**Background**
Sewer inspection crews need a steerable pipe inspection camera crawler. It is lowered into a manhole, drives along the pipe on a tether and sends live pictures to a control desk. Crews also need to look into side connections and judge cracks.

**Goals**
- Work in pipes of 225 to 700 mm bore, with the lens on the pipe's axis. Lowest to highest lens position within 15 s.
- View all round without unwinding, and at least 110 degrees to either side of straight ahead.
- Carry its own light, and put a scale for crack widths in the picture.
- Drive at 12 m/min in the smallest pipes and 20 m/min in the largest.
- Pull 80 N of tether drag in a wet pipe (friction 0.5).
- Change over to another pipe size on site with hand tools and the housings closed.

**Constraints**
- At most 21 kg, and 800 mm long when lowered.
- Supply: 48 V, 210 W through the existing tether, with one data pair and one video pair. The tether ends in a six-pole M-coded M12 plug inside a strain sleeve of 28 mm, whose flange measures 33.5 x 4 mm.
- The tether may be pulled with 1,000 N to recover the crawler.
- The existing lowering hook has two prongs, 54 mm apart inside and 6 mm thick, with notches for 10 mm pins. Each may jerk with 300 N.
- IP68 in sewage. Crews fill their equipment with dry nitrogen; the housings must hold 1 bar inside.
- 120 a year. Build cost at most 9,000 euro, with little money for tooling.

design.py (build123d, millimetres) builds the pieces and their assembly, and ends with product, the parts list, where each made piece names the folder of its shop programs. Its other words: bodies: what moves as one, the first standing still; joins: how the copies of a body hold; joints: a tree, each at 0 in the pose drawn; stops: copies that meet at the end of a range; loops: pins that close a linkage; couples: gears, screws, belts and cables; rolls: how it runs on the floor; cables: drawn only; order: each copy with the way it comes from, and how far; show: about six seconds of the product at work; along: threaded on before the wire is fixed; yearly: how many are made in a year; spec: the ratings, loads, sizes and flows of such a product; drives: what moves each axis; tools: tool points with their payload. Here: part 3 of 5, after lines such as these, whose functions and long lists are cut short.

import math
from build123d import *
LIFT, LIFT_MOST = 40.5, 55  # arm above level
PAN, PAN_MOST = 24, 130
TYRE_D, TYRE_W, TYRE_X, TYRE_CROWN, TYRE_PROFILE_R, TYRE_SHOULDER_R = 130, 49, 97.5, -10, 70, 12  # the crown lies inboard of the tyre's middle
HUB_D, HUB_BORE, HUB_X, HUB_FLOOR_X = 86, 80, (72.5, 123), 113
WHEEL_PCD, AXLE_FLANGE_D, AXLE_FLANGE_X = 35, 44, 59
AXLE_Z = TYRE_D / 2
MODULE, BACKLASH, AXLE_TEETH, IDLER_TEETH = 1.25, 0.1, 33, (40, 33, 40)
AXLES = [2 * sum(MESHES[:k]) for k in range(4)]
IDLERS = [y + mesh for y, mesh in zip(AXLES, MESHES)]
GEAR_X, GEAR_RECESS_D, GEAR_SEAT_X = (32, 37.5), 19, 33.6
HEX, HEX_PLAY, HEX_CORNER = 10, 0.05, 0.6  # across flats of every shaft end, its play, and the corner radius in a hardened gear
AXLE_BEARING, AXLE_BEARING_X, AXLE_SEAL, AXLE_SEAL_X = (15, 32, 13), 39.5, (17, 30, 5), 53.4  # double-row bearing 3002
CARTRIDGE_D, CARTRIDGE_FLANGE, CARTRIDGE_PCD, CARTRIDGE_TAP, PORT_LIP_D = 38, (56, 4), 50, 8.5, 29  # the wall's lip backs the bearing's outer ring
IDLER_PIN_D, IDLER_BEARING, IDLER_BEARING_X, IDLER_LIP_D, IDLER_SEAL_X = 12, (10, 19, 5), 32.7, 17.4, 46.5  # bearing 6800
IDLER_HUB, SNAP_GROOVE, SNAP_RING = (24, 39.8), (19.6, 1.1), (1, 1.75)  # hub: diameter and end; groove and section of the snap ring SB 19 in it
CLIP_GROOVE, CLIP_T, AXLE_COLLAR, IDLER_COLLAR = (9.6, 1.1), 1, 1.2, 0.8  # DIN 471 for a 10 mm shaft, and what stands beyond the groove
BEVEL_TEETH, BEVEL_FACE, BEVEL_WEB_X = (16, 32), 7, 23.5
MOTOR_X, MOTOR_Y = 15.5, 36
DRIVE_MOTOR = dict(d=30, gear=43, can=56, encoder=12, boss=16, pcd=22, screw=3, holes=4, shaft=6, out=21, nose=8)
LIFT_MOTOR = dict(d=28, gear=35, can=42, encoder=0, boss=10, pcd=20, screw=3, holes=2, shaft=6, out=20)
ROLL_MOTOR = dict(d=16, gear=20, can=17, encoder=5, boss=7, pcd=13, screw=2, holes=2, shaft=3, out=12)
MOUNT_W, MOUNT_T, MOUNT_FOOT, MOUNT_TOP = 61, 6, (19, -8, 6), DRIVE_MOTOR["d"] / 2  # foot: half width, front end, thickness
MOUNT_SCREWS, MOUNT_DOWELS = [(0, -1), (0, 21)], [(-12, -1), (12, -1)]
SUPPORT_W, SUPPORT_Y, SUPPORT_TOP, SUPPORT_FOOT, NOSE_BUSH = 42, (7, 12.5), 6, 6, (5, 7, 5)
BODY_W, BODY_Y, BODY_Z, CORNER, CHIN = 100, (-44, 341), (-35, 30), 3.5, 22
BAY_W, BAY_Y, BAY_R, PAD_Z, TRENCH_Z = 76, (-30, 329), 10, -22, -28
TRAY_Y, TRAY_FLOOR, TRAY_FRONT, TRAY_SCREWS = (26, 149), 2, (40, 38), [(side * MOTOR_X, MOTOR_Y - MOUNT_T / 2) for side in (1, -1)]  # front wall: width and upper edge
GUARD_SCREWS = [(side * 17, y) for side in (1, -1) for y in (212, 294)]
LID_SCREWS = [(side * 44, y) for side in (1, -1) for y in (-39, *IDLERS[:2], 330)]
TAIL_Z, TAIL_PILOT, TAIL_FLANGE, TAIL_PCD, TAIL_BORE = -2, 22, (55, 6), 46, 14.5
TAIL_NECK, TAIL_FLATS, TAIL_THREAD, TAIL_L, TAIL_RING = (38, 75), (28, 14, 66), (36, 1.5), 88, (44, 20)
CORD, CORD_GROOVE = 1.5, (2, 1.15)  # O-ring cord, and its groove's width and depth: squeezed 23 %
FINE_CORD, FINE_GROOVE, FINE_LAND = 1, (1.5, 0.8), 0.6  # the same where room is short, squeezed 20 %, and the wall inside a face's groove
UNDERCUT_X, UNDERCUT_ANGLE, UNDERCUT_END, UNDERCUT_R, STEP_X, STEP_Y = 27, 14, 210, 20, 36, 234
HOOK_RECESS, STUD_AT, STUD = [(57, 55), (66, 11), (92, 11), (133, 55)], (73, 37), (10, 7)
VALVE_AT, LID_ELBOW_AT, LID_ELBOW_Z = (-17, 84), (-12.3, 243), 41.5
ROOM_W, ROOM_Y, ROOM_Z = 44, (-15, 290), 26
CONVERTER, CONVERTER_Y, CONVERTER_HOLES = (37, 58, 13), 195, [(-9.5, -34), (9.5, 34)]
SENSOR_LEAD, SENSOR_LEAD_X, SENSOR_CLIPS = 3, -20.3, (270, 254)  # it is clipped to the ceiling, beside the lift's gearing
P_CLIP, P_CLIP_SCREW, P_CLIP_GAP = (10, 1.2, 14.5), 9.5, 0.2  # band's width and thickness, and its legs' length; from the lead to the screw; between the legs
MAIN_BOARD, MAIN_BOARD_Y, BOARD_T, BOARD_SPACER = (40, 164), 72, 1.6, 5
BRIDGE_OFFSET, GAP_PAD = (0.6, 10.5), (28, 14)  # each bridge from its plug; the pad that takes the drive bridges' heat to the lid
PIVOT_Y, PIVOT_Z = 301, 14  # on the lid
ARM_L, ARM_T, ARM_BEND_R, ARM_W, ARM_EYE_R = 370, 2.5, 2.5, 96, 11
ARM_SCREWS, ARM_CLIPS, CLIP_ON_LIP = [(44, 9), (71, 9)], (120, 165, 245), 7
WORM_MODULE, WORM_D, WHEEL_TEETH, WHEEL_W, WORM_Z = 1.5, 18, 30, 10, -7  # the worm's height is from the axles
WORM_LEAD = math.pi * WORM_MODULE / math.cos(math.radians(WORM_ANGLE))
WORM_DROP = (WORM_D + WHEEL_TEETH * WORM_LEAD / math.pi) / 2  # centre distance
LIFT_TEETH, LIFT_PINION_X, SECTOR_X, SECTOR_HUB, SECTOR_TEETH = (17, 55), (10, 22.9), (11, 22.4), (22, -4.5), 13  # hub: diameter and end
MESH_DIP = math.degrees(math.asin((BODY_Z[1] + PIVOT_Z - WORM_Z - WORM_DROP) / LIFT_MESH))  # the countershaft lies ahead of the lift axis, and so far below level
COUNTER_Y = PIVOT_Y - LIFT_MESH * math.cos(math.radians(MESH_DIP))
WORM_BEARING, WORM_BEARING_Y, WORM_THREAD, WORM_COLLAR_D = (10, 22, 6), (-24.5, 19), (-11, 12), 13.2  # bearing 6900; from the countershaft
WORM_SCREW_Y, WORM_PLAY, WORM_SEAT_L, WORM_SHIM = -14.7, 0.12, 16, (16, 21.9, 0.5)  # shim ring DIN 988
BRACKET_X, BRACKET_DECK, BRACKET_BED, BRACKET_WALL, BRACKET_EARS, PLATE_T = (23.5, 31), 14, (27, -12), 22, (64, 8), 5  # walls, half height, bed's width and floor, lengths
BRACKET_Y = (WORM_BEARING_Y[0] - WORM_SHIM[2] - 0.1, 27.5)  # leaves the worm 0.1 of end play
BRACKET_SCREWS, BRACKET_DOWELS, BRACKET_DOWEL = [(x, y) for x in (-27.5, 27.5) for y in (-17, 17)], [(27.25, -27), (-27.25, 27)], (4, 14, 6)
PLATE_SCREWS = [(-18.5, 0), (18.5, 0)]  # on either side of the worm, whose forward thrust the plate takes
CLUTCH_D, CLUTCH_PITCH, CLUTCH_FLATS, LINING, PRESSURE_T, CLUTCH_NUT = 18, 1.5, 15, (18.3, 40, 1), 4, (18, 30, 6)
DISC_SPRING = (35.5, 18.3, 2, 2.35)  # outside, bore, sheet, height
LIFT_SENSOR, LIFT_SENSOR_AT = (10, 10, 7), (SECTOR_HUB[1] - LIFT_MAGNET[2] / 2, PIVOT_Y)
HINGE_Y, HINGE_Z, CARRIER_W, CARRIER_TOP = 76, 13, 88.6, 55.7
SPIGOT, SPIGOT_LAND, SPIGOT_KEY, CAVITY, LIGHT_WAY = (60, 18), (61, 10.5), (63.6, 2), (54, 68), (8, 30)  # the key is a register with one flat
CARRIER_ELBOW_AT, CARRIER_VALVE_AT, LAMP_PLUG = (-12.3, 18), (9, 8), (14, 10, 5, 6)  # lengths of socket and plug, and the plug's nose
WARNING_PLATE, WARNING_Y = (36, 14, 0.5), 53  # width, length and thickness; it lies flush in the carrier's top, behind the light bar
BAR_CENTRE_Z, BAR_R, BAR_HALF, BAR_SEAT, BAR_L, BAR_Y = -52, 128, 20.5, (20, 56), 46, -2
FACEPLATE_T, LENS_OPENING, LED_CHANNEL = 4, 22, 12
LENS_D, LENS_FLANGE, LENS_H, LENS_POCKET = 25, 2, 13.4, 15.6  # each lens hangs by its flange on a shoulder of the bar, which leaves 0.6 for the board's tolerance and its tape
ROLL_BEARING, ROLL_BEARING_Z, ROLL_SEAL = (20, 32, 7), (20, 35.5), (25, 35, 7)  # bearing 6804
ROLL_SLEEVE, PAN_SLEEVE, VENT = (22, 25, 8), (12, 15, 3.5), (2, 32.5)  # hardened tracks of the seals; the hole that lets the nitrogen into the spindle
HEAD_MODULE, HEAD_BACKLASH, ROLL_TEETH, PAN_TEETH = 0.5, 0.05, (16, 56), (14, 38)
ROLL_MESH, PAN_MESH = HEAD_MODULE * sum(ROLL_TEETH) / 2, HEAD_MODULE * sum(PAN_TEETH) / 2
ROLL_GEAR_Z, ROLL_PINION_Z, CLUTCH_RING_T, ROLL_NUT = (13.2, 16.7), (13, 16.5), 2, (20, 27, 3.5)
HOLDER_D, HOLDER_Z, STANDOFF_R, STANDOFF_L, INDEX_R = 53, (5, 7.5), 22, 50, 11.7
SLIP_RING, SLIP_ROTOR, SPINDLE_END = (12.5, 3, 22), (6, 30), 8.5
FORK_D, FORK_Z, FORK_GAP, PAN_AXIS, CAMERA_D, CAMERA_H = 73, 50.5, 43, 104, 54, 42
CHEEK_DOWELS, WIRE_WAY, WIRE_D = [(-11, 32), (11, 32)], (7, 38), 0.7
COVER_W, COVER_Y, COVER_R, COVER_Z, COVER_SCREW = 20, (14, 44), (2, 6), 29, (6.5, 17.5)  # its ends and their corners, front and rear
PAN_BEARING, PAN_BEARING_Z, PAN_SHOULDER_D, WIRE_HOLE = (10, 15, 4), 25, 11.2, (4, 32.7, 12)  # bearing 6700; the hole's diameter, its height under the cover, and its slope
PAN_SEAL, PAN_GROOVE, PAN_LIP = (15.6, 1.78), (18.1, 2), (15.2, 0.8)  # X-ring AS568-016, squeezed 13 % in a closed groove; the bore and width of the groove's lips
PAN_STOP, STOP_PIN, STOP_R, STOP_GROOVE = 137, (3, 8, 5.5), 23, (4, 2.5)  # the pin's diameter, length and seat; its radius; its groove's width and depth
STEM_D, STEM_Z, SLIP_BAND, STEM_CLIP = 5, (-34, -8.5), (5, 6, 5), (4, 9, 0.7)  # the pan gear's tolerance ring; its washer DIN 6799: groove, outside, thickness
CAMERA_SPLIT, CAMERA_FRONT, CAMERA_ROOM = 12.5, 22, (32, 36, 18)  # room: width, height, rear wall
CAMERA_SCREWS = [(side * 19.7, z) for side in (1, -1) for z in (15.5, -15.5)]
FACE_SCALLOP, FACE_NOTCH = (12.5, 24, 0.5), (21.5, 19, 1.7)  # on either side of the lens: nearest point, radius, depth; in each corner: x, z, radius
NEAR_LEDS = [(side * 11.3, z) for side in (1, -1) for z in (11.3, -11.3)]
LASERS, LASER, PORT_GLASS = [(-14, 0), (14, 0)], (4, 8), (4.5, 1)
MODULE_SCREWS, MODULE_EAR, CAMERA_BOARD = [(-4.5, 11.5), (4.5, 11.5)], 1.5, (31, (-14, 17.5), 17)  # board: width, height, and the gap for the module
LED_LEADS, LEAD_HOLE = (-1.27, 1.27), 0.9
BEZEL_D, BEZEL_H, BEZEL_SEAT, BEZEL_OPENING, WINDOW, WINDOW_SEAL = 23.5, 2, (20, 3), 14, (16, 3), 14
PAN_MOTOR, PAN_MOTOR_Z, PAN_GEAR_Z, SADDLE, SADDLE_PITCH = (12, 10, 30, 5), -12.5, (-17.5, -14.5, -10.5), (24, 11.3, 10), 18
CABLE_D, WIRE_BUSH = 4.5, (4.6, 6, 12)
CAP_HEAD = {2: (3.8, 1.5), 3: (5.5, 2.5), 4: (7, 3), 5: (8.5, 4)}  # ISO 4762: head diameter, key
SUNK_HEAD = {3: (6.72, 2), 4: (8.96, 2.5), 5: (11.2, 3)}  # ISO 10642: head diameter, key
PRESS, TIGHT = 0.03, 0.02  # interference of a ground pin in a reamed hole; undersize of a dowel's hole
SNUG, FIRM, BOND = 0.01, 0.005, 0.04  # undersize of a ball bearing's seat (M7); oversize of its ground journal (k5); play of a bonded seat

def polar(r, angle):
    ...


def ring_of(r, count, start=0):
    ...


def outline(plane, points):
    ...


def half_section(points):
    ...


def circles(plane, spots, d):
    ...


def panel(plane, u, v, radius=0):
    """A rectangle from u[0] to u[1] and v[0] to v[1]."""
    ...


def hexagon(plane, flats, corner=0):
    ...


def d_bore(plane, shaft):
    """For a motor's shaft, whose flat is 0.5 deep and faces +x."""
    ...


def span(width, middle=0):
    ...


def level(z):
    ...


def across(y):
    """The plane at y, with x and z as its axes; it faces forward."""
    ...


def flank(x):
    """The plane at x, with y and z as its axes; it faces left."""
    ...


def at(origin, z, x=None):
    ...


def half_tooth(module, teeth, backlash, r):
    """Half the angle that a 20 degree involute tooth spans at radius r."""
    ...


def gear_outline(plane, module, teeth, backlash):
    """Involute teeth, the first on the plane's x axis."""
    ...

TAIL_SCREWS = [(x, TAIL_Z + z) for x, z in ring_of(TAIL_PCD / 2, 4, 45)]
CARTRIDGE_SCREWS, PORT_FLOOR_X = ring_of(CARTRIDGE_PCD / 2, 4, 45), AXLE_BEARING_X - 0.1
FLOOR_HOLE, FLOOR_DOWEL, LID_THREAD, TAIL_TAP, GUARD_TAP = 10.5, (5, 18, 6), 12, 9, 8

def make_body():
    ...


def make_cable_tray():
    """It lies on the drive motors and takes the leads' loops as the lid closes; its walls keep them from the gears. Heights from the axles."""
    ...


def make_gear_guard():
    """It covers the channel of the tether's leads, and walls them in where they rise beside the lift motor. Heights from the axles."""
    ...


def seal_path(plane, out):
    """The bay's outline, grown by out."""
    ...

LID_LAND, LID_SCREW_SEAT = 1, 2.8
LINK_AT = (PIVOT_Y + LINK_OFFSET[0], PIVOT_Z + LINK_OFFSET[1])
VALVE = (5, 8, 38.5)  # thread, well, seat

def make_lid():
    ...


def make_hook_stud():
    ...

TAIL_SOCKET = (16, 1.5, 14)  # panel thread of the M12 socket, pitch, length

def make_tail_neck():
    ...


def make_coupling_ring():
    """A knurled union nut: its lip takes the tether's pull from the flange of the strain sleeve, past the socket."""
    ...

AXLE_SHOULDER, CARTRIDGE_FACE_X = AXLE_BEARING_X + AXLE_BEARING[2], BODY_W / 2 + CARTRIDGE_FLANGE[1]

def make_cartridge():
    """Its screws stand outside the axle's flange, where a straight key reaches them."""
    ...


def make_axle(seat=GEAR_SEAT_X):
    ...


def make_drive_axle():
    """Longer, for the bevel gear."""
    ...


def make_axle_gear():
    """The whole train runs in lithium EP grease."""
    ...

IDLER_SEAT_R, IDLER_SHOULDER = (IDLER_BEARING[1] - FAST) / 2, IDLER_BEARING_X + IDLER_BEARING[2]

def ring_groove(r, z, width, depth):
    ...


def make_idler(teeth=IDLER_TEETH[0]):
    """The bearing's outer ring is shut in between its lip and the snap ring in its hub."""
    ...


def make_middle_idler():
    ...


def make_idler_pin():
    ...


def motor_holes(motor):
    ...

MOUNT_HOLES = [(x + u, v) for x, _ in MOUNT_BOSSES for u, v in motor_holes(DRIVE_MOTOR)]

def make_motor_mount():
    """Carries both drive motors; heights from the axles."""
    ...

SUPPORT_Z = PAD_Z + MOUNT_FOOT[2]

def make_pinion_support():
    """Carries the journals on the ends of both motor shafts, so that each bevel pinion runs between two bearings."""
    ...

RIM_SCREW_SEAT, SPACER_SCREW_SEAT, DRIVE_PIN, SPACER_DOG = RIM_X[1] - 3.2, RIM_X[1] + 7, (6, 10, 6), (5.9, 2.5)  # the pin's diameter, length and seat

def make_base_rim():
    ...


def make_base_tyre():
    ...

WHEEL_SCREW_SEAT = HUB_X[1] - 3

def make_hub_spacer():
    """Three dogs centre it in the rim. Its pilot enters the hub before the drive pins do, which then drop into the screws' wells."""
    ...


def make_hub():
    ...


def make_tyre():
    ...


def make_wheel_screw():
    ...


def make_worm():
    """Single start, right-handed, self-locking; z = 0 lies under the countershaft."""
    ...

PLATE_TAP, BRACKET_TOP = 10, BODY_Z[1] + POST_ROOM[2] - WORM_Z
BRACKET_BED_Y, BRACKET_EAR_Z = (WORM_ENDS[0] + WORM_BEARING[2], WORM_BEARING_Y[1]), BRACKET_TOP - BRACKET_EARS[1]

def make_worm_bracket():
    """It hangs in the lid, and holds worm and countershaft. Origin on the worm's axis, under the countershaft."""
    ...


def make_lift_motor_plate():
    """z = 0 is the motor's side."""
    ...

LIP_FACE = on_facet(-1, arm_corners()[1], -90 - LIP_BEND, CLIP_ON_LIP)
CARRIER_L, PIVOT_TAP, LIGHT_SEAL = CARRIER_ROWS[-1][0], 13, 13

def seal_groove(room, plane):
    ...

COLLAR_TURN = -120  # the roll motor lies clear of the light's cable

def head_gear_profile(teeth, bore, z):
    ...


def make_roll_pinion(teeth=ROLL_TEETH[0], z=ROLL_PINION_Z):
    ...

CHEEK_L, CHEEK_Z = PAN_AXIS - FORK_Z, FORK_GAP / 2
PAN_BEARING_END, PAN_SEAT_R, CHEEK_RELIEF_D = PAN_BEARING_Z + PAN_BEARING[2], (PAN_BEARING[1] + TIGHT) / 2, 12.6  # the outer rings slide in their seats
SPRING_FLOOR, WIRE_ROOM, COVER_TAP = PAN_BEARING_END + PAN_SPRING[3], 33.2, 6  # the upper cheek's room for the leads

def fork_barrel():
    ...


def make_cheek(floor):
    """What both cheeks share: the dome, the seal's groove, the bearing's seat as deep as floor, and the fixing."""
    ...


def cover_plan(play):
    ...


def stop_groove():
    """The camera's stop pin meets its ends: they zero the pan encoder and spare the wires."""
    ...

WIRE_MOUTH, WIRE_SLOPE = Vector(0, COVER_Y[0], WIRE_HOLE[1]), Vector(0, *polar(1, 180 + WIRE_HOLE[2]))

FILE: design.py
def make_upper_cheek():
    with BuildPart() as cheek:
        add(make_cheek(PAN_BEARING_END))
        extrude(stop_groove(), amount=STOP_GROOVE[1], dir=(0, 0, 1), mode=Mode.SUBTRACT)
        extrude(cover_plan(0), amount=FORK_D, mode=Mode.SUBTRACT)
        extrude(circles(level(CHEEK_Z), [(0, 0)], CHEEK_RELIEF_D), amount=WIRE_ROOM - CHEEK_Z, mode=Mode.SUBTRACT)
        extrude(circles(Plane(WIRE_MOUTH, z_dir=WIRE_SLOPE), [(0, 0)], WIRE_HOLE[0]), amount=COVER_Y[0] - WIRE_HOLE[0], both=True, mode=Mode.SUBTRACT)
        extrude(circles(level(CHEEK_Z), [(0, WIRE_WAY[1])], WIRE_HOLE[0]), amount=FORK_D, mode=Mode.SUBTRACT)
        extrude(circles(level(COVER_Z), [COVER_SCREW], 2), amount=-COVER_TAP, mode=Mode.SUBTRACT)
    return cheek.part


COVER_CHANNEL, COVER_SCREW_SEAT = (4.6, 34.8), 33  # width and roof of the way for the wires


def make_cheek_cover():
    """It is bedded in sealant, so that the leads' way under it stays dry and takes the nitrogen on to the camera."""
    with BuildPart() as cover:
        extrude(cover_plan(0.15), amount=FORK_D)
        extrude(fork_barrel(), amount=CHEEK_L, mode=Mode.INTERSECT)
        extrude(panel(level(COVER_Z), span(COVER_CHANNEL[0]), (0, WIRE_WAY[1] + WIRE_WAY[0] / 2), 2.2), amount=COVER_CHANNEL[1] - COVER_Z, mode=Mode.SUBTRACT)
        extrude(circles(level(COVER_Z), [COVER_SCREW], 2.2), amount=FORK_D, mode=Mode.SUBTRACT)
        extrude(circles(level(COVER_SCREW_SEAT), [COVER_SCREW], 4.2), amount=FORK_D, mode=Mode.SUBTRACT)
    return cover.part


TRUNNION_R, SLEEVE_END = (PAN_BEARING[0] + FIRM) / 2, CAMERA_H / 2 + PAN_SLEEVE[2]
TRUNNION = [(CAMERA_D / 2, CAMERA_H / 2, 0.5), (PAN_SLEEVE[0] / 2, CAMERA_H / 2), (PAN_SLEEVE[0] / 2, SLEEVE_END), (PAN_SHOULDER_D / 2, SLEEVE_END), (PAN_SHOULDER_D / 2, PAN_BEARING_Z),
            (TRUNNION_R, PAN_BEARING_Z), (TRUNNION_R, PAN_BEARING_END, 0.4), (WIRE_BUSH[1] / 2, PAN_BEARING_END)]
CAMERA_PROFILE = TRUNNION + [(r, -z, *size) for r, z, *size in TRUNNION[::-1]]
SADDLE_SCREWS = [(x, 0) for x in span(SADDLE_PITCH)]
CAMERA_TAP, SADDLE_TAP = 7, 5


def camera_room(plane, out=0):
    return panel(plane, span(CAMERA_ROOM[0] + 2 * out), span(CAMERA_ROOM[1] + 2 * out), 3.3 + out)


def make_camera_housing():
    """It looks along -y."""
    with BuildPart() as housing:
        revolve(half_section(CAMERA_PROFILE), Axis.Z)
        extrude(panel(across(-CAMERA_SPLIT), span(CAMERA_D), span(CAMERA_D)), amount=CAMERA_D, mode=Mode.SUBTRACT)
        extrude(camera_room(across(CAMERA_ROOM[2])), amount=CAMERA_D, mode=Mode.SUBTRACT)
        extrude(seal_groove(camera_room, across(-CAMERA_SPLIT)), amount=FINE_GROOVE[1], dir=(0, 1, 0), mode=Mode.SUBTRACT)
        extrude(circles(across(-CAMERA_SPLIT), CAMERA_SCREWS, 2), amount=-CAMERA_TAP, mode=Mode.SUBTRACT)
        extrude(circles(across(CAMERA_ROOM[2]), SADDLE_SCREWS, 2), amount=-SADDLE_TAP, mode=Mode.SUBTRACT)
        extrude(circles(level(CAMERA_H / 2), [(0, STOP_R)], STOP_PIN[0] - TIGHT), amount=-STOP_PIN[2], mode=Mode.SUBTRACT)
    return housing.part


CAMERA_SCREW_SEAT, NEAR_LED_Y, LENS_BARREL, LASER_END, MODULE_TAP = 14.2, 15.7, 12, 19.6, 6.5  # the screws' heads lie within the drum
FACE_SCALLOPS, LASER_PORT_Y = [(side * sum(FACE_SCALLOP[:2]), 0) for side in (1, -1)], CAMERA_FRONT - FACE_SCALLOP[2] - PORT_GLASS[1]


def face_notches(plane):
    (x, z, radius), size = FACE_NOTCH, 10
    with BuildSketch(plane) as sketch:
        with GridLocations(2 * x + size, 2 * z + size, 2, 2):
            RectangleRounded(size, size, radius)
    return sketch.sketch


def make_camera_face():
    with BuildPart() as face:
        Cylinder(CAMERA_D / 2, CAMERA_H)
        extrude(panel(across(-CAMERA_SPLIT), span(CAMERA_D), span(CAMERA_H)), amount=CAMERA_FRONT - CAMERA_SPLIT, mode=Mode.INTERSECT)
        back, front = across(-CAMERA_SPLIT), across(-CAMERA_FRONT)
        extrude(circles(front, FACE_SCALLOPS, 2 * FACE_SCALLOP[1]), amount=-FACE_SCALLOP[2], mode=Mode.SUBTRACT)
        extrude(face_notches(back), amount=CAMERA_D, mode=Mode.SUBTRACT)
        for spots, d in (([(0, 0)], LENS_BARREL + 0.1), (CAMERA_SCREWS, 2.2), (NEAR_LEDS, 3.1), (LASERS, 2)):
            extrude(circles(back, spots, d), amount=CAMERA_D, mode=Mode.SUBTRACT)
        extrude(circles(front, [(0, 0)], BEZEL_SEAT[0]), amount=-BEZEL_SEAT[1], mode=Mode.SUBTRACT)
        extrude(circles(across(-CAMERA_SCREW_SEAT), CAMERA_SCREWS, 4.2), amount=CAMERA_D, mode=Mode.SUBTRACT)
        extrude(circles(back, NEAR_LEDS, 4), amount=NEAR_LED_Y + 1 - CAMERA_SPLIT, mode=Mode.SUBTRACT)
        extrude(circles(front, NEAR_LEDS, PORT_GLASS[0] + 0.1), amount=-PORT_GLASS[1], mode=Mode.SUBTRACT)
        extrude(circles(front, LASERS, PORT_GLASS[0] + 0.1), amount=LASER_PORT_Y - CAMERA_FRONT, mode=Mode.SUBTRACT)
        extrude(circles(back, LASERS, LASER[0]), amount=LASER_END - CAMERA_SPLIT, mode=Mode.SUBTRACT)
        extrude(circles(back, MODULE_SCREWS, 2), amount=MODULE_TAP, mode=Mode.SUBTRACT)
    return face.part


def camera_board_outline():
    """Seen from behind; it stands astride the camera module."""
    wide, high, gap = CAMERA_BOARD
    with BuildSketch() as sketch:
        add(panel(Plane.XY, span(wide), high))
        add(panel(Plane.XY, span(gap), (high[0], gap / 2)), mode=Mode.SUBTRACT)
        fillet(sketch.vertices().group_by(Axis.Y)[-1], 3)
        fillet(sketch.vertices().filter_by_position(Axis.Y, high[0], gap / 2), 1)
    return sketch.sketch


def make_camera_board():
    with BuildPart() as board:
        extrude(camera_board_outline(), amount=BOARD_T)
        extrude(circles(Plane.XY, MODULE_SCREWS, 2.2), amount=BOARD_T, mode=Mode.SUBTRACT)
        extrude(circles(Plane.XY, [(x + lead, y) for x, y in NEAR_LEDS for lead in LED_LEADS], LEAD_HOLE), amount=BOARD_T, mode=Mode.SUBTRACT)
    return board.part


WINDOW_Z = FINE_GROOVE[1] - BEZEL_SEAT[1]  # the window lies on its O-ring

BEZEL_PROFILE = [(WINDOW[0] / 2 + 0.05, 0.2 - BEZEL_SEAT[1]), ((BEZEL_SEAT[0] - BOND) / 2, 0.2 - BEZEL_SEAT[1], 0.3), ((BEZEL_SEAT[0] - BOND) / 2, 0), (BEZEL_D / 2, 0), (BEZEL_D / 2, BEZEL_H, 0.4),
                 (BEZEL_D / 2 - 1.2, BEZEL_H), (BEZEL_OPENING / 2, WINDOW_Z + WINDOW[1] + 0.4), (BEZEL_OPENING / 2, WINDOW_Z + WINDOW[1]), (WINDOW[0] / 2 + 0.05, WINDOW_Z + WINDOW[1])]


def make_bezel():
    with BuildPart() as bezel:
        revolve(half_section(BEZEL_PROFILE), Axis.Z)
    return bezel.part


PAN_HUB_D, SLIP_BAND_END, STEM_GROOVE = 10, PAN_GEAR_Z[0] + SLIP_BAND[2] + 0.5, (PAN_GEAR_Z[2], PAN_GEAR_Z[2] + 0.8)
PAN_GEAR_PROFILE = [(SLIP_BAND[1] / 2, PAN_GEAR_Z[0], 0.3), *head_gear_profile(PAN_TEETH[1], 0, PAN_GEAR_Z)[1:3], (PAN_HUB_D / 2, PAN_GEAR_Z[1]), (PAN_HUB_D / 2, PAN_GEAR_Z[2], 0.3),
                    (STEM_D / 2 + 0.05, PAN_GEAR_Z[2]), (STEM_D / 2 + 0.05, SLIP_BAND_END), (SLIP_BAND[1] / 2, SLIP_BAND_END)]
STEM_PROFILE = [(0, STEM_Z[0]), (STEM_D / 2, STEM_Z[0], 0.3), *ring_groove(STEM_D / 2, sum(STEM_GROOVE) / 2, STEM_GROOVE[1] - STEM_GROOVE[0], (STEM_D - STEM_CLIP[0]) / 2),
                (STEM_D / 2, STEM_Z[1], 0.5), (0, STEM_Z[1])]


def make_pan_stem():
    with BuildPart() as stem:
        revolve(half_section(STEM_PROFILE), Axis.Z)
    return stem.part


def make_pan_gear():
    """It stands still on its stem, and the pinion walks round it. Under a blow it slips on its tolerance ring at 0.5 N m, which is 0.18 N m at the motor's gearbox."""
    with BuildPart() as gear:
        revolve(half_section(PAN_GEAR_PROFILE), Axis.Z)
        extrude(gear_outline(level(PAN_GEAR_Z[0]), HEAD_MODULE, PAN_TEETH[1], HEAD_BACKLASH), amount=CAMERA_H, mode=Mode.INTERSECT)
    return gear.part


def make_pan_pinion():
    return make_roll_pinion(PAN_TEETH[0], PAN_GEAR_Z[:2])


SADDLE_Y, SADDLE_SEAT = CAMERA_ROOM[2] - PAN_MOTOR[1] - 1.5, 3


def make_motor_saddle():
    """Clamps the pan motor to the housing's rear wall; its feet stay clear of the wall."""
    with BuildPart() as saddle:
        extrude(panel(across(SADDLE_Y), span(SADDLE[0]), span(SADDLE[2])), amount=-SADDLE[1])
        extrude(panel(across(CAMERA_ROOM[2] - PAN_MOTOR[1]), span(PAN_MOTOR[0] + 0.1), span(SADDLE[2])), amount=-SADDLE[1], mode=Mode.SUBTRACT)
        extrude(circles(across(SADDLE_Y), SADDLE_SCREWS, 2.2), amount=-SADDLE[1], mode=Mode.SUBTRACT)
        extrude(circles(across(SADDLE_Y), SADDLE_SCREWS, 4.2), amount=-SADDLE_SEAT, mode=Mode.SUBTRACT)
    return saddle.part


# ================================================================ bought parts
def make_cap_screw(d, length):
    head, key = CAP_HEAD[d]
    with BuildPart() as screw:
        revolve(half_section([(0, -length), (d / 2, -length, 0.12 * d), (d / 2, 0), (head / 2, 0), (head / 2, d, 0.08 * d), (0, d)]), Axis.Z)
        extrude(hexagon(level(d), key), amount=-0.55 * d, mode=Mode.SUBTRACT)
    return screw.part


def make_sunk_screw(d, length):
    head, key = SUNK_HEAD[d]
    with BuildPart() as screw:
        revolve(half_section([(0, -length), (d / 2, -length, 0.1 * d), (d / 2, (d - head) / 2), (head / 2, 0), (0, 0)]), Axis.Z)
        extrude(hexagon(Plane.XY, key), amount=-0.44 * d, mode=Mode.SUBTRACT)
    return screw.part


def make_set_screw(d, length, point=None):
    """With a flat point, or a cone point that ends point across."""
    with BuildPart() as screw:
        revolve(half_section([(0, -length), (d / 2, -length, (d - point) / 2 if point else 0.15 * d), (d / 2, 0), (0, 0)]), Axis.Z)
        extrude(hexagon(Plane.XY, d / 2), amount=-d / 2, mode=Mode.SUBTRACT)
    return screw.part


def make_shoulder_screw(d, long, thread, tip, neck, head):
    """The shoulder stands on z = 0."""
    r, top = d / 2 - 0.015, long + head[1]
    with BuildPart() as screw:
        revolve(half_section([(0, -tip), (thread / 2, -tip, 0.5), (thread / 2, -neck[1]), (neck[0] / 2, -neck[1]), (neck[0] / 2, 0), (r, 0, 0.15), (r, long), (head[0] / 2, long), (head[0] / 2, top, 0.4), (0, top)]), Axis.Z)
        extrude(hexagon(level(top), d / 2), amount=-0.4 * d, mode=Mode.SUBTRACT)
    return screw.part


def make_dowel(d, length):
    with BuildPart() as dowel:
        revolve(half_section([(0, 0), (d / 2, 0, 0.1 * d), (d / 2, length, 0.1 * d), (0, length)]), Axis.Z)
    return dowel.part


def make_spring_pin(d, length):
    """As its hole squeezes it; the slot faces +y."""
    with BuildPart() as pin:
        revolve(half_section([(0.3 * d, 0), (d / 2, 0, 0.1 * d), (d / 2, length, 0.1 * d), (0.3 * d, length)]), Axis.Z)
        extrude(panel(Plane.XY, span(0.12 * d), (0, d)), amount=length, mode=Mode.SUBTRACT)
    return pin.part


def make_sleeve(bore, outside, length):
    """Bushes, spacers, washers, linings and ring magnets."""
    edge = min(0.2, length / 5)
    with BuildPart() as sleeve:
        revolve(half_section([(bore / 2, 0), (outside / 2, 0, edge), (outside / 2, length, edge), (bore / 2, length)]), Axis.Z)
    return sleeve.part


def make_flanged_bush(bore, outside, length, flange):
    with BuildPart() as bush:
        revolve(half_section([(bore / 2, 0), (flange / 2, 0), (flange / 2, 1), (outside / 2, 1), (outside / 2, length, 0.3), (bore / 2, length)]), Axis.Z)
    return bush.part


def make_inner_ring(bore, outside, width):
    race = bore / 2 + 0.16 * (outside - bore)
    with BuildPart() as ring:
        revolve(half_section([(bore / 2, 0, 0.15), (race, 0), (race, width), (bore / 2, width, 0.15)]), Axis.Z)
    return ring.part


def make_outer_ring(bore, outside, width):
    """With its balls and shields."""
    race, rim = bore / 2 + 0.16 * (outside - bore) + 0.03, outside / 2 - 0.14 * (outside - bore)
    with BuildPart() as ring:
        revolve(half_section([(race, 0.3), (rim, 0.3), (rim, 0), (outside / 2, 0, 0.15), (outside / 2, width, 0.15), (rim, width), (rim, width - 0.3), (race, width - 0.3)]), Axis.Z)
    return ring.part


def make_shaft_seal(bore, outside, width):
    """Two sprung lips stand back to back: one holds the nitrogen, the other the sewage."""
    half = [(0.36, 0.5), (0.22, 0.4), (0, 0.18), (0.24, 0.03), (0.42, 0.06), (0.46, 0.36), (0.74, 0.36), (0.74, 0), (0.93, 0), (1, 0.1)]
    shape = half + [(r, 1 - z) for r, z in half[:0:-1]]
    with BuildPart() as seal:
        revolve(half_section([(bore / 2 + r * (outside - bore) / 2, z * width) for r, z in shape]), Axis.Z)
    return seal.part


def make_o_ring(bore, cord):
    with BuildPart() as ring:
        Torus((bore + cord) / 2, cord / 2)
    return ring.part


def make_x_ring():
    """Its free section, midway between its sleeve and its groove's floor."""
    cord, lobe, flute, hollow = PAN_SEAL[1], 0.35, 0.6, 0.2
    with BuildPart() as ring:
        with BuildSketch(Plane.XZ), Locations(((PAN_SLEEVE[1] + PAN_GROOVE[0]) / 4, 0)):
            RectangleRounded(cord, cord, lobe)
            with PolarLocations(cord / 2 + flute - hollow, 4):
                Circle(flute, mode=Mode.SUBTRACT)
        revolve(axis=Axis.Z)
    return ring.part


LID_SEAL_MIDDLE, FINE_MIDDLE = LID_LAND + CORD_GROOVE[0] / 2, FINE_LAND + FINE_GROOVE[0] / 2


def make_laid_o_ring(room, out, cord):
    """As it lies in the groove round a room."""
    path = room(Plane.XY, out).wire()
    with BuildPart() as ring:
        sweep(circles(Plane(path @ 0, z_dir=path % 0), [(0, 0)], cord), path)
    return ring.part


def make_circlip():
    inner, lug = CLIP_GROOVE[0] / 2, 3.3
    with BuildPart() as clip:
        with BuildSketch():
            with Locations((0, 0.36)):
                Circle(inner + 1.44)
            with Locations((0, -0.6 * inner)):
                Rectangle(8.4, inner + lug, align=(Align.CENTER, Align.MAX))
            Circle(inner + lug, mode=Mode.INTERSECT)
            Circle(inner, mode=Mode.SUBTRACT)
            Rectangle(2.4, inner + 2 * lug, align=(Align.CENTER, Align.MAX), mode=Mode.SUBTRACT)
            with Locations((-2.7, -6), (2.7, -6)):
                Circle(0.75, mode=Mode.SUBTRACT)
        extrude(amount=CLIP_T)
    return clip.part


def make_snap_ring():
    """As it lies in its groove."""
    thick, wide = SNAP_RING
    with BuildPart() as ring:
        with BuildSketch():
            Circle(SNAP_GROOVE[0] / 2)
            Circle(SNAP_GROOVE[0] / 2 - wide, mode=Mode.SUBTRACT)
            Rectangle(2 * wide, SNAP_GROOVE[0], align=(Align.CENTER, Align.MAX), mode=Mode.SUBTRACT)
        extrude(amount=thick)
    return ring.part


def make_stem_clip():
    """Its mouth faces +y."""
    groove, outside, thick = STEM_CLIP
    with BuildPart() as clip:
        with BuildSketch():
            Circle(outside / 2)
            Circle(groove / 2, mode=Mode.SUBTRACT)
            Rectangle(0.83 * groove, outside, align=(Align.CENTER, Align.MIN), mode=Mode.SUBTRACT)
        extrude(amount=thick)
    return clip.part


def make_slip_band():
    """A split band of spring steel; its waves press into the gear's bore."""
    bore, outside, wide = SLIP_BAND
    with BuildPart() as band:
        extrude(circles(Plane.XY, [(0, 0)], bore + 0.4), amount=wide)
        with BuildSketch(level(wide / 5)):
            with PolarLocations(bore / 2, 8, 22.5):
                Ellipse((outside - bore) / 2, 0.6)
        extrude(amount=3 * wide / 5)
        extrude(circles(Plane.XY, [(0, 0)], bore), amount=wide, mode=Mode.SUBTRACT)
        extrude(panel(Plane.XY, span(0.4), (0, outside)), amount=wide, mode=Mode.SUBTRACT)
    return band.part


def make_ring_nut(thread, outside, height):
    with BuildPart() as nut:
        revolve(half_section([(thread / 2, 0), (outside / 2, 0, 0.3), (outside / 2, height, 0.3), (thread / 2, height)]), Axis.Z)
        with Locations(level(height / 2)), PolarLocations(outside / 2, 4, 45):
            Box(2.6, 3, height, mode=Mode.SUBTRACT)
    return nut.part


def make_disc_spring():
    outside, bore, thick, high = DISC_SPRING
    with BuildPart() as spring:
        revolve(half_section([(outside / 2, 0), (outside / 2, thick), (bore / 2, high), (bore / 2, high - thick)]), Axis.Z)
    return spring.part


WAVE_SPRING = (20.3, 26, 0.6, ROLL_BEARING_Z[0] - CLUTCH_RING_T - ROLL_GEAR_Z[1], 4)  # bore, outside, sheet, working height, waves


def make_wave_spring(bore, outside, thick, high, waves):
    rims = [Edge.make_spline([(*polar(d / 2, a), (high - thick) / 2 * (1 + math.cos(math.radians(waves * a)))) for a in range(0, 360, 36 // waves)], periodic=True) for d in (bore, outside)]
    with BuildPart() as spring:
        extrude(Face.make_surface_from_curves(*rims), amount=thick, dir=(0, 0, 1))
    return spring.part


def bevel_teeth(teeth, mate):
    """Straight bevel teeth as a cone from the apex at the origin, the first tooth on +x."""
    cone = math.atan2(teeth, mate)
    virtual, reach = teeth / math.cos(cone), MODULE * math.hypot(teeth, mate) / 2
    side = [(math.tan(cone + math.atan(h * MODULE / reach)), half_tooth(MODULE, virtual, 1.5 * BACKLASH, MODULE * (virtual / 2 + h)) / math.cos(cone)) for h in (-1.25, -0.6, 0, 0.5, 1)]
    rim = [(slope, k * 360 / teeth + way * half) for k in range(teeth) for way in (-1, 1) for slope, half in side[::-way]]
    return [outline(level(z), [polar(z * slope, angle) for slope, angle in rim]) for z in (0.25 * MODULE * mate, 0.65 * MODULE * mate)]


def bevel_blank(teeth, mate, web, hub, end):
    cone, reach = math.degrees(math.atan2(teeth, mate)), MODULE * math.hypot(teeth, mate) / 2
    spot = lambda along, up: tuple(a + b for a, b in zip(polar(along, 90 - cone), polar(up * MODULE * along / reach, -cone)))
    toe, heel = spot(reach - BEVEL_FACE, -2), spot(reach, -2.2)
    return [(0, web), (toe[0], web), toe, spot(reach - BEVEL_FACE, 1.2), spot(reach, 1.2), heel, (hub / 2, heel[1]), (hub / 2, end), (0, end)]


def make_bevel_gear():
    pinion, gear = BEVEL_TEETH
    with BuildPart() as bevel:
        loft(bevel_teeth(gear, pinion), ruled=True)
        extrude(circles(level(BEVEL_WEB_X - MOTOR_X), [(0, 0)], 24), amount=GEAR_X[0] - BEVEL_WEB_X)
        revolve(half_section(bevel_blank(gear, pinion, BEVEL_WEB_X - MOTOR_X, 24, GEAR_X[0] - MOTOR_X)), Axis.Z, mode=Mode.INTERSECT)
        extrude(hexagon(Plane.XY, HEX), amount=GEAR_X[0], mode=Mode.SUBTRACT)
    return bevel.part


WHEEL_R, WHEEL_BORE = WHEEL_TEETH * WORM_LEAD / math.pi / 2, CLUTCH_D + 0.1


def make_worm_wheel():
    """Throated: rim and teeth wrap round the worm, whose axis lies along y at x = WORM_DROP."""
    module, pitch = WORM_LEAD / math.pi, 180 / WHEEL_TEETH
    radii = [WHEEL_R + h * module for h in (-1.25, -0.6, 0, 0.5, 1, 1.2)]
    with BuildPart() as gap:
        for angle in range(-48, 49, 16):  # the flanks are relieved toward the faces
            side = [polar(r, pitch - half_tooth(module, WHEEL_TEETH, 2 * WORM_PLAY + (angle / 64) ** 2, r)) for r in radii]
            with BuildSketch(Plane((WORM_DROP, WORM_LEAD * angle / 360, 0)).rotated((0, angle, 0))):
                Polygon(*[(x - WORM_DROP, y) for x, y in side + [(x, -y) for x, y in side[::-1]]], align=None)
        loft()
    with BuildPart() as wheel:
        with BuildSketch(Plane.XZ):
            add(panel(Plane.XY, (WHEEL_BORE / 2, WHEEL_R + 1.5 * module), span(WHEEL_W)))
            with Locations((WORM_DROP, 0)):
                Circle(WORM_D / 2 - module, mode=Mode.SUBTRACT)
        revolve(axis=Axis.Z)
        with PolarLocations(0, WHEEL_TEETH, pitch):
            add(gap.part, mode=Mode.SUBTRACT)
    return wheel.part


BEVEL_HUB, BEVEL_SCREW_Y = (14, 29), 25.3


def make_bevel_pinion():
    pinion, gear = BEVEL_TEETH
    with BuildPart() as bevel:
        loft(bevel_teeth(pinion, gear), ruled=True)
        extrude(circles(level(BEVEL_HUB[1]), [(0, 0)], BEVEL_HUB[0]), amount=-8)
        revolve(half_section(bevel_blank(pinion, gear, 15, *BEVEL_HUB)), Axis.Z, mode=Mode.INTERSECT)
        extrude(d_bore(Plane.XY.rotated((0, 0, 180 / pinion)), DRIVE_MOTOR["shaft"]), amount=MOTOR_Y, mode=Mode.SUBTRACT)
        extrude(circles(Plane.YZ.rotated((0, 0, 180 / pinion)), [(0, BEVEL_SCREW_Y)], 3), amount=BEVEL_HUB[0], mode=Mode.SUBTRACT)
    return bevel.part


def make_gear_motor(d, gear, can, encoder, boss, pcd, screw, holes, shaft, **_):
    """The face lies on z = 0 and the motor runs to -z."""
    r, end = d / 2, -gear - can
    with BuildPart() as motor:
        revolve(half_section([(shaft / 2 + 0.05, -4), (shaft / 2 + 0.05, 2), (boss / 2 - 0.02, 2, 0.3), (boss / 2 - 0.02, 0), (r, 0, 0.4), (r, -gear, 0.4), (r - 0.5, -gear), (r - 0.5, end, 0.5),
                              (0, end), (0, -4)]), Axis.Z)
        extrude(circles(Plane.XY, motor_holes(dict(pcd=pcd, holes=holes)), screw), amount=-2 * screw, mode=Mode.SUBTRACT)
        if encoder:
            revolve(half_section([(0, end), (r - 1.5, end), (r - 1.5, end - encoder, 0.8), (0, end - encoder)]), Axis.Z)
            extrude(panel(level(end - encoder), span(d / 2), span(d / 6)), amount=-2)  # keyed socket
    return motor.part


def make_motor_shaft(shaft, out, nose=0, **_):
    journal = [(shaft / 2, out), (NOSE_BUSH[0] / 2 - 0.015, out), (NOSE_BUSH[0] / 2 - 0.015, out + nose, 0.4)] if nose else [(shaft / 2, out, 0.3)]
    with BuildPart() as spindle:
        revolve(half_section([(0, -3.9), (shaft / 2, -3.9), *journal, (0, out + nose)]), Axis.Z)
        extrude(panel(flank(shaft / 2 - 0.5), span(shaft), (out / 5, out)), amount=shaft, mode=Mode.SUBTRACT)
    return spindle.part


def make_pan_motor():
    wide, thick, long, _ = PAN_MOTOR
    with BuildPart() as motor:
        extrude(panel(Plane.XY, span(wide), span(thick), 1), amount=-9)
        extrude(circles(level(-9), [(0, 0)], wide) & panel(level(-9), span(2 * wide), span(thick)), amount=15, dir=(0, 0, -1))
        extrude(panel(level(-24), span(wide), span(thick)), amount=-2)  # encoder board
        extrude(circles(level(-26), [(0, 0)], 7.6), amount=26 - long)
        extrude(circles(Plane.XY, [(0, 0)], ROLL_MOTOR["shaft"] + 0.1), amount=-4, mode=Mode.SUBTRACT)
    return motor.part


def make_slip_ring_stator():
    d, rear, front = SLIP_RING
    with BuildPart() as stator:
        revolve(half_section([(0, rear), (7, rear), (7, HOLDER_Z[0]), (d / 2 - 0.02, HOLDER_Z[0]), (d / 2 - 0.02, front, 0.4), (SLIP_ROTOR[0] / 2 + 0.05, front), (SLIP_ROTOR[0] / 2 + 0.05, front - 4), (0, front - 4)]), Axis.Z)
    return stator.part


def make_slip_ring_rotor():
    return make_dowel(SLIP_ROTOR[0] - 0.05, SLIP_ROTOR[1] - SLIP_RING[2] + 3.9)


def make_standoff():
    with BuildPart() as standoff:
        extrude(hexagon(Plane.XY, 5.5), amount=STANDOFF_L)
        extrude(circles(Plane.XY, [(0, 0)], 3), amount=-6)
        extrude(circles(level(STANDOFF_L), [(0, 0)], 3), amount=-7, mode=Mode.SUBTRACT)
    return standoff.part


def make_lamp_socket():
    """Potted, so that the head stays tight with the light bar off. Its face lies on z = 0."""
    long, _, nose, deep = LAMP_PLUG
    with BuildPart() as socket:
        revolve(half_section([(0, -long), ((LIGHT_WAY[0] - BOND) / 2, -long, 0.3), ((LIGHT_WAY[0] - BOND) / 2, 0), (nose / 2 + 0.1, 0, 0.5), (nose / 2 + 0.1, -deep), (0, -deep)]), Axis.Z)
    return socket.part


def make_lamp_plug():
    _, long, nose, deep = LAMP_PLUG
    with BuildPart() as plug:
        revolve(half_section([(0, -deep), (nose / 2, -deep, 0.5), (nose / 2, 0), ((LIGHT_WAY[0] - BOND) / 2, 0), ((LIGHT_WAY[0] - BOND) / 2, long, 0.3), (0, long)]), Axis.Z)
    return plug.part


def make_fill_valve():
    with BuildPart() as valve:
        revolve(half_section([(0, -8), (VALVE[0] / 2, -8, 0.5), (VALVE[0] / 2, 0), (3.7, 0), (3.7, 3, 0.4), (0, 3)]), Axis.Z)
        extrude(hexagon(level(3), 3), amount=-2, mode=Mode.SUBTRACT)
    return valve.part


def make_warning_plate():
    """Tells the fitter to let the gas out before he loosens the head's screws."""
    wide, long, thick = WARNING_PLATE
    with BuildPart() as plate:
        extrude(panel(Plane.XY, span(wide), span(long), 2), amount=thick)
    return plate.part


def make_tether_socket():
    thread, _, long = TAIL_SOCKET
    with BuildPart() as socket:
        revolve(half_section([(0, -long), (thread / 2, -long, 0.8), (thread / 2, 0), (11, 0), (11, 4, 0.4), (6, 4), (6, -5), (4.2, -5), (4.2, 3.5), (0, 3.5)]), Axis.Z)
        extrude(circles(level(3.5), [(0, 0), *ring_of(2.9, 5, -90)], 1.5), amount=-8, mode=Mode.SUBTRACT)
        extrude(panel(level(3.5), span(0.9), (3.8, 5)), amount=-8, mode=Mode.SUBTRACT)  # keyway of the M coding
    return socket.part


def make_converter():
    wide, long, high = CONVERTER
    with BuildPart() as converter:
        extrude(panel(Plane.XY, span(wide), span(2 * CONVERTER_HOLES[1][1] + 10), 3), amount=-3)
        extrude(panel(Plane.XY, span(wide), span(long), 1), amount=-high)
        extrude(circles(Plane.XY, CONVERTER_HOLES, 4.5), amount=-3, mode=Mode.SUBTRACT)
    return converter.part


def make_gap_pad():
    with BuildPart() as pad:
        extrude(panel(Plane.XY, span(GAP_PAD[0]), span(GAP_PAD[1])), amount=-BOARD_SPACER)
    return pad.part


def make_lift_sensor():
    with BuildPart() as sensor:
        extrude(panel(Plane.XY, span(LIFT_SENSOR[0]), span(LIFT_SENSOR[1]), 1), amount=-LIFT_SENSOR[2])
    return sensor.part


CLIP_RISE = 3.9


def make_cable_clip():
    """It stands on z = 0; a cable along x snaps into it."""
    with BuildPart() as clip:
        revolve(half_section([(0, -ARM_T - 1.4), (1.1, -ARM_T - 1.4), (1.8, -ARM_T), (1.45, -ARM_T), (1.45, 0), (2.2, 0), (2.2, 1.2), (0, 1.2)]), Axis.Z)
        extrude(circles(Plane.YZ, [(0, CLIP_RISE)], CABLE_D + 2.4), amount=2.5, both=True)
        extrude(circles(Plane.YZ, [(0, CLIP_RISE)], CABLE_D + 0.2), amount=3, both=True, mode=Mode.SUBTRACT)
        extrude(panel(level(CLIP_RISE), span(6), span(0.75 * CABLE_D)), amount=CABLE_D, mode=Mode.SUBTRACT)
    return clip.part


P_CLIP_RISE, P_CLIP_TOP = SENSOR_LEAD / 2 + P_CLIP[1], 2 * P_CLIP[1] + P_CLIP_GAP


def make_p_clip():
    """It lies on z = 0 round a lead along y; its legs point to +x."""
    wide, thick, long = P_CLIP
    with BuildPart() as clip:
        with BuildSketch(Plane.XZ):
            with Locations((0, P_CLIP_RISE)):
                Circle(P_CLIP_RISE)
            Rectangle(long, P_CLIP_TOP, align=Align.MIN)
            with Locations((0, P_CLIP_RISE)):
                Circle(SENSOR_LEAD / 2, mode=Mode.SUBTRACT)
            with Locations((0, thick)):
                Rectangle(long, P_CLIP_GAP, align=Align.MIN, mode=Mode.SUBTRACT)
        extrude(amount=wide / 2, both=True)
        fillet(clip.edges().filter_by(Axis.Z).group_by(Axis.X)[-1], 0.4 * wide)
        extrude(circles(Plane.XY, [(P_CLIP_SCREW, 0)], 4.4), amount=P_CLIP_TOP, mode=Mode.SUBTRACT)
    return clip.part


def make_lens():
    """Collimator; the faceplate presses an O-ring onto its flange."""
    with BuildPart() as lens:
        with BuildSketch(Plane.XZ):
            with BuildLine():
                dome = TangentArc((0, LENS_H + 2), (LENS_OPENING / 2 - 0.3, LENS_H), tangent=(1, 0))
                Polyline(dome @ 1, (LENS_D / 2, LENS_H), (LENS_D / 2, LENS_H - LENS_FLANGE), (LENS_OPENING / 2 - 0.3, LENS_H - LENS_FLANGE), (7, 0), (4, 0), (4, 4), (0, 4), dome @ 0)
            make_face()
        revolve(axis=Axis.Z)
    return lens.part


def make_window(d, thick):
    with BuildPart() as window:
        extrude(circles(Plane.XY, [(0, 0)], d), amount=thick)
    return window.part


def make_camera_module():
    """The lens barrel points to +z from the back of the camera's face; the flange's two screws hold the picture upright."""
    with BuildPart() as camera:
        extrude(panel(Plane.XY, span(16), span(16), 1.5), amount=-13)
        extrude(panel(Plane.XY, span(14), (0, MODULE_SCREWS[0][1] + 2.5), 1.5), amount=-MODULE_EAR)
        revolve(half_section([(0, 0), (LENS_BARREL / 2, 0), (LENS_BARREL / 2, 6.2, 0.3), (4, 6.2), (3, 5.4), (0, 5.8)]), Axis.Z)
        extrude(circles(Plane.XY, MODULE_SCREWS, 2.2), amount=-MODULE_EAR, mode=Mode.SUBTRACT)
    return camera.part


def make_near_led():
    with BuildPart() as led:
        with BuildSketch(Plane.XZ):
            with BuildLine():
                dome = CenterArc((0, 3.7), 1.5, 0, 90)
                Polyline(dome @ 1, (0, 0), (1.9, 0), (1.9, 1), (1.5, 1), dome @ 0)
            make_face()
        revolve(axis=Axis.Z)
        extrude(circles(Plane.XY, [(lead, 0) for lead in LED_LEADS], 0.5), amount=-7)
    return led.part


# ================================================================ where the pieces stand
LEFT, REAR, UP = Vector(1, 0, 0), Vector(0, 1, 0), Vector(0, 0, 1)
SIDES = (1, -1)
BODY = Pos(0, 0, AXLE_Z)
LID = Pos(0, 0, AXLE_Z + BODY_Z[1])
PIVOT = LID * Pos(0, PIVOT_Y, PIVOT_Z)
ARM = PIVOT * Rot(-LIFT, 0, 0)
LINK = LID * Pos(0, *LINK_AT) * Rot(-LIFT, 0, 0)
HINGE = Pos((ARM * Pos(0, -ARM_L, 0)).position)
CARRIER = HINGE * Pos(0, -HINGE_Y, -HINGE_Z)
BAR = CARRIER * Pos(0, BAR_Y, 0)
HEAD = CARRIER * Rot(90, 0, 0)
COLLAR = HEAD * Rot(0, 0, COLLAR_TURN)
FORK = CARRIER * Pos(0, -PAN_AXIS, 0)
CAMERA = FORK * Rot(0, 0, PAN)
CHEEKS = [FORK, FORK * Rot(0, 180, 0)]
FORWARD = Rot(90, 0, 0)  # lays a flat piece's x and y on x and z, its top to the front

AXLE_TOOTH, IDLER_TOOTH = (1, -1, -1, 1), (180 / IDLER_TEETH[0], 180, 0)  # each gear turned into mesh
STUBS = [BODY * at((0, y, 0), side * LEFT, tooth * REAR) for side in SIDES for y, tooth in zip(AXLES, AXLE_TOOTH)]
DRIVE_STUBS, OTHER_STUBS = STUBS[::4], STUBS[1:4] + STUBS[5:]
OUTER_STUBS, MIDDLE_STUBS = [STUBS[k] for k in (0, 3, 4, 7)], [STUBS[k] for k in (1, 2, 5, 6)]
IDLER_PLACES = [BODY * at((0, y, 0), side * LEFT, REAR) * Rot(0, 0, turn) for side in SIDES for y, turn in zip(IDLERS, IDLER_TOOTH)]
WHEEL_SPOTS = [Pos(*spot, 0) for spot in ring_of(WHEEL_PCD / 2, 3)]
DRIVE_MOTORS = [BODY * at((side * MOTOR_X, MOTOR_Y, 0), -REAR, UP) for side in SIDES]
PINIONS = [BODY * at((side * MOTOR_X, 0, 0), REAR, UP) for side in SIDES]
BRACKET = BODY * Pos(0, COUNTER_Y, WORM_Z)
WORM = BRACKET * at((0, 0, 0), REAR, UP)
LIFT_PLATE = BRACKET * at((0, BRACKET_Y[0] - PLATE_T, 0), REAR, LEFT)
SHAFT = ARM * at((0, 0, 0), LEFT, REAR)
COUNTERSHAFT = BRACKET * at((0, 0, WORM_DROP), LEFT, REAR)
CLUTCH = COUNTERSHAFT * Rot(0, 0, 180 + MESH_DIP + (LIFT - LIFT_MOST / 2) * LIFT_TEETH[1] / LIFT_TEETH[0])
ELBOWS = [LID * at((*LID_ELBOW_AT, LID_ELBOW_Z), UP, -LEFT), CARRIER * at((CARRIER_ELBOW_AT[0], CARRIER_L, CARRIER_ELBOW_AT[1]), REAR, UP)]
CONVERTER_AT = LID * Pos(0, CONVERTER_Y, ROOM_Z)
SHAFT_ENDS = [at((0, 0, 0), side * LEFT, REAR) for side in SIDES]
TAIL = BODY * at((0, BODY_Y[1], TAIL_Z), REAR, LEFT)
MAIN_BOARD_AT = LID * Pos(0, MAIN_BOARD_Y, ROOM_Z - BOARD_SPACER) * Rot(0, 180, 0)
HEAD_BOARD_AT = HEAD * Pos(0, 0, HOLDER_Z[0] - STANDOFF_L) * Rot(0, 180, 0)
LIGHT_BOARD_AT = BAR * Pos(0, LENS_POCKET, 0) * FORWARD
ROLL_MOTOR_AT = COLLAR * Pos(0, ROLL_MESH, HOLDER_Z[0])
PAN_MOTOR_AT = CAMERA * Pos(0, PAN_MESH, PAN_MOTOR_Z) * Rot(180, 0, 0)
PAN_PINION_TURN = PAN * PAN_TEETH[1] / PAN_TEETH[0]
CAMERA_FACE = CAMERA * FORWARD
CAMERA_BOARD_AT = CAMERA * at((0, MODULE_EAR - CAMERA_SPLIT, 0), REAR, -LEFT)
CLIP_PLACES = [ARM * Location(LIP_FACE) * Pos(s, 0, -ARM_T) * Rot(180, 0, 0) for s in ARM_CLIPS]
P_CLIPS = [LID * at((SENSOR_LEAD_X, y, ROOM_Z), -UP, LEFT) for y in SENSOR_CLIPS]
FLIP = Rot(180, 0, 0)


def z_at(z):
    return Pos(0, 0, z)


if __name__ == "__main__":
    axle, drive_axle, cartridge, axle_gear = make_axle(), make_drive_axle(), make_cartridge(), make_axle_gear()
    idler, middle_idler, idler_pin, circlip = make_idler(), make_middle_idler(), make_idler_pin(), make_circlip()
    base_rim, base_tyre, spacer, hub, tyre, wheel_screw = make_base_rim(), make_base_tyre(), make_hub_spacer(), make_hub(), make_tyre(), make_wheel_screw()
    bevel_gear, bevel_pinion, drive_motor, cartridge_screw = make_bevel_gear(), make_bevel_pinion(), make_gear_motor(**DRIVE_MOTOR), make_cap_screw(3, 10)
    assembly = Compound(children=[
        BODY * make_body(),  # Body-1
        *[place * cartridge for place in STUBS],  # Cartridge
        *[place * z_at(BODY_W / 2 - CORD_GROOVE[1] / 2) * make_o_ring(CARTRIDGE_D, CORD) for place in STUBS],  # Cartridge O-ring
        *[place * Pos(*spot, CARTRIDGE_FACE_X) * cartridge_screw for place in STUBS for spot in CARTRIDGE_SCREWS],  # Cartridge screw
        *[place * z_at(AXLE_BEARING_X) * make_outer_ring(*AXLE_BEARING) for place in STUBS],  # Axle bearing outer ring
        *[place * z_at(AXLE_BEARING_X) * make_inner_ring(*AXLE_BEARING) for place in STUBS],  # Axle bearing inner ring
        *[place * z_at(AXLE_SEAL_X) * make_shaft_seal(*AXLE_SEAL) for place in STUBS],  # Axle seal
        *[place * drive_axle for place in DRIVE_STUBS],  # Drive axle
        *[place * axle for place in OTHER_STUBS],  # Axle
        *[place * axle_gear for place in STUBS],  # Axle gear
        *[place * z_at(MOTOR_X) * bevel_gear for place in DRIVE_STUBS],  # Bevel gear
        *[place * z_at((BEVEL_WEB_X if place in DRIVE_STUBS else GEAR_SEAT_X) - CLIP_T) * circlip for place in STUBS],  # Axle circlip
        *[place * idler_pin for place in IDLER_PLACES],  # Idler pin
        *[place * z_at(IDLER_SEAL_X) * make_o_ring(IDLER_PIN_D - FINE_GROOVE[1] - FINE_CORD, FINE_CORD) for place in IDLER_PLACES],  # Idler O-ring
        *[IDLER_PLACES[k] * idler for k in (0, 2, 3, 5)],  # Idler
        *[IDLER_PLACES[k] * middle_idler for k in (1, 4)],  # Middle idler
        *[place * z_at(IDLER_BEARING_X) * make_outer_ring(*IDLER_BEARING) for place in IDLER_PLACES],  # Idler bearing outer ring
        *[place * z_at(IDLER_BEARING_X) * make_inner_ring(*IDLER_BEARING) for place in IDLER_PLACES],  # Idler bearing inner ring
        *[place * z_at(IDLER_BEARING_X - CLIP_T) * circlip for place in IDLER_PLACES],  # Idler circlip
        *[place * z_at(IDLER_SHOULDER) * make_snap_ring() for place in IDLER_PLACES],  # Idler snap ring
        BODY * make_motor_mount(),  # Motor mount-1
        *[place * drive_motor for place in DRIVE_MOTORS],  # Drive motor
        *[place * make_motor_shaft(**DRIVE_MOTOR) for place in DRIVE_MOTORS],  # Drive motor shaft
        *[BODY * at((x, MOTOR_Y - MOUNT_T, z), -REAR) * make_cap_screw(3, 10) for x, z in MOUNT_HOLES],  # Drive motor screw

        *[place * Rot(0, 0, -180 / BEVEL_TEETH[0]) * bevel_pinion for place in PINIONS],  # Bevel pinion
        *[place * at((DRIVE_MOTOR["shaft"] / 2 + 3.5, 0, BEVEL_SCREW_Y), LEFT) * make_set_screw(3, 4) for place in PINIONS],  # Pinion set screw
        BODY * make_pinion_support(),  # Pinion support-1
        *[place * z_at(SUPPORT_Y[1] - NOSE_BUSH[2]) * make_sleeve(*NOSE_BUSH) for place in PINIONS],  # Nose bush
        BODY * Pos(*MOUNT_SCREWS[0], SUPPORT_Z + SUPPORT_FOOT) * make_cap_screw(5, 20),  # Support screw-1
        BODY * Pos(*MOUNT_SCREWS[1], SUPPORT_Z) * make_cap_screw(5, 14),  # Mount screw-1
        *[BODY * Pos(*spot, PAD_Z - FLOOR_DOWEL[2]) * make_dowel(*FLOOR_DOWEL[:2]) for spot in MOUNT_DOWELS],  # Floor dowel
        BODY * make_cable_tray(),  # Cable tray-1
        *[BODY * Pos(*spot, MOUNT_TOP + TRAY_FLOOR) * make_cap_screw(3, 8) for spot in TRAY_SCREWS],  # Tray screw
        BODY * make_gear_guard(),  # Gear guard-1
        *[BODY * Pos(*spot, PAD_Z) * make_cap_screw(3, 8) for spot in GUARD_SCREWS],  # Guard screw
        *[place * base_rim for place in STUBS],  # Base rim
        *[place * base_tyre for place in STUBS],  # Base tyre
        *[place * spot * z_at(RIM_SCREW_SEAT) * make_cap_screw(3, 6) for place in MIDDLE_STUBS for spot in WHEEL_SPOTS],  # Rim screw
        *[place * spacer for place in OUTER_STUBS],  # Hub spacer
        *[place * spot * z_at(SPACER_SCREW_SEAT) * make_cap_screw(3, 16) for place in OUTER_STUBS for spot in WHEEL_SPOTS],  # Spacer screw
        *[place * hub for place in OUTER_STUBS],  # Hub
        *[place * z_at(TYRE_X) * tyre for place in OUTER_STUBS],  # Tyre
        *[place * spot * z_at(HUB_FLOOR_X + DRIVE_PIN[2] - DRIVE_PIN[1]) * make_dowel(*DRIVE_PIN[:2]) for place in OUTER_STUBS for spot in WHEEL_SPOTS],  # Drive pin
        *[place * z_at(WHEEL_SCREW_SEAT) * wheel_screw for place in OUTER_STUBS],  # Wheel screw
        CONVERTER_AT * make_converter(),  # Converter-1
        *[CONVERTER_AT * Pos(*spot, -3) * FLIP * make_cap_screw(4, 10) for spot in CONVERTER_HOLES],  # Converter screw
        TAIL * make_tail_neck(),  # Tail neck-1
        TAIL * z_at(-CORD_GROOVE[1] / 2) * make_o_ring(TAIL_PILOT, CORD),  # Tail O-ring-1
        *[BODY * at((x, BODY_Y[1] + TAIL_FLANGE[1], z), REAR) * make_cap_screw(4, 12) for x, z in TAIL_SCREWS],  # Tail screw
        TAIL * z_at(TAIL_NECK[1]) * make_coupling_ring(),  # Coupling ring-1
        TAIL * z_at(TAIL_L - CORD_GROOVE[1] / 2) * make_o_ring(TAIL_SOCKET[0], CORD),  # Socket O-ring-1
        TAIL * z_at(TAIL_L) * make_tether_socket(),  # Tether socket-1
        BRACKET * make_worm_bracket(),  # Worm bracket-1
        *[BRACKET * Pos(*spot, BRACKET_EAR_Z) * FLIP * make_cap_screw(4, 16) for spot in BRACKET_SCREWS],  # Bracket screw
        *[BRACKET * Pos(*spot, BRACKET_TOP + BRACKET_DOWEL[2] - BRACKET_DOWEL[1]) * make_dowel(*BRACKET_DOWEL[:2]) for spot in BRACKET_DOWELS],  # Bracket dowel
        WORM * make_worm(),  # Worm-1
        *[WORM * z_at(y) * make_outer_ring(*WORM_BEARING) for y in WORM_BEARING_Y],  # Worm bearing outer ring
        *[WORM * z_at(y) * make_inner_ring(*WORM_BEARING) for y in WORM_BEARING_Y],  # Worm bearing inner ring
        WORM * at((LIFT_MOTOR["shaft"] / 2 + 3.5, 0, WORM_SCREW_Y), LEFT) * make_set_screw(3, 4),  # Worm set screw-1
        WORM * z_at(BRACKET_Y[0]) * make_sleeve(*WORM_SHIM),  # Worm shim-1
        LIFT_PLATE * make_lift_motor_plate(),  # Lift motor plate-1
        LIFT_PLATE * make_gear_motor(**LIFT_MOTOR),  # Lift motor-1
        LIFT_PLATE * Rot(0, 0, -90) * make_motor_shaft(**LIFT_MOTOR),  # Lift motor shaft-1
        *[LIFT_PLATE * Pos(*spot, PLATE_T - 0.1) * make_sunk_screw(3, 10) for spot in motor_holes(LIFT_MOTOR)],  # Lift motor screw
        *[BRACKET * at((x, BRACKET_Y[0] - PLATE_T, z), -REAR) * make_cap_screw(4, 12) for x, z in PLATE_SCREWS],  # Plate screw
        LID * make_lid(),  # Lid-1
        LID * z_at(CORD_GROOVE[1] / 2) * make_laid_o_ring(seal_path, LID_SEAL_MIDDLE, CORD),  # Lid O-ring-1
        *[LID * Pos(*spot, LID_SCREW_SEAT) * make_cap_screw(4, 12) for spot in LID_SCREWS],  # Lid screw
        *[LID * at((side * UNDERCUT_X, *STUD_AT), side * LEFT) * make_hook_stud() for side in SIDES],  # Hook stud
        LID * Pos(*VALVE_AT, VALVE[2]) * make_fill_valve(),  # Fill valve-1
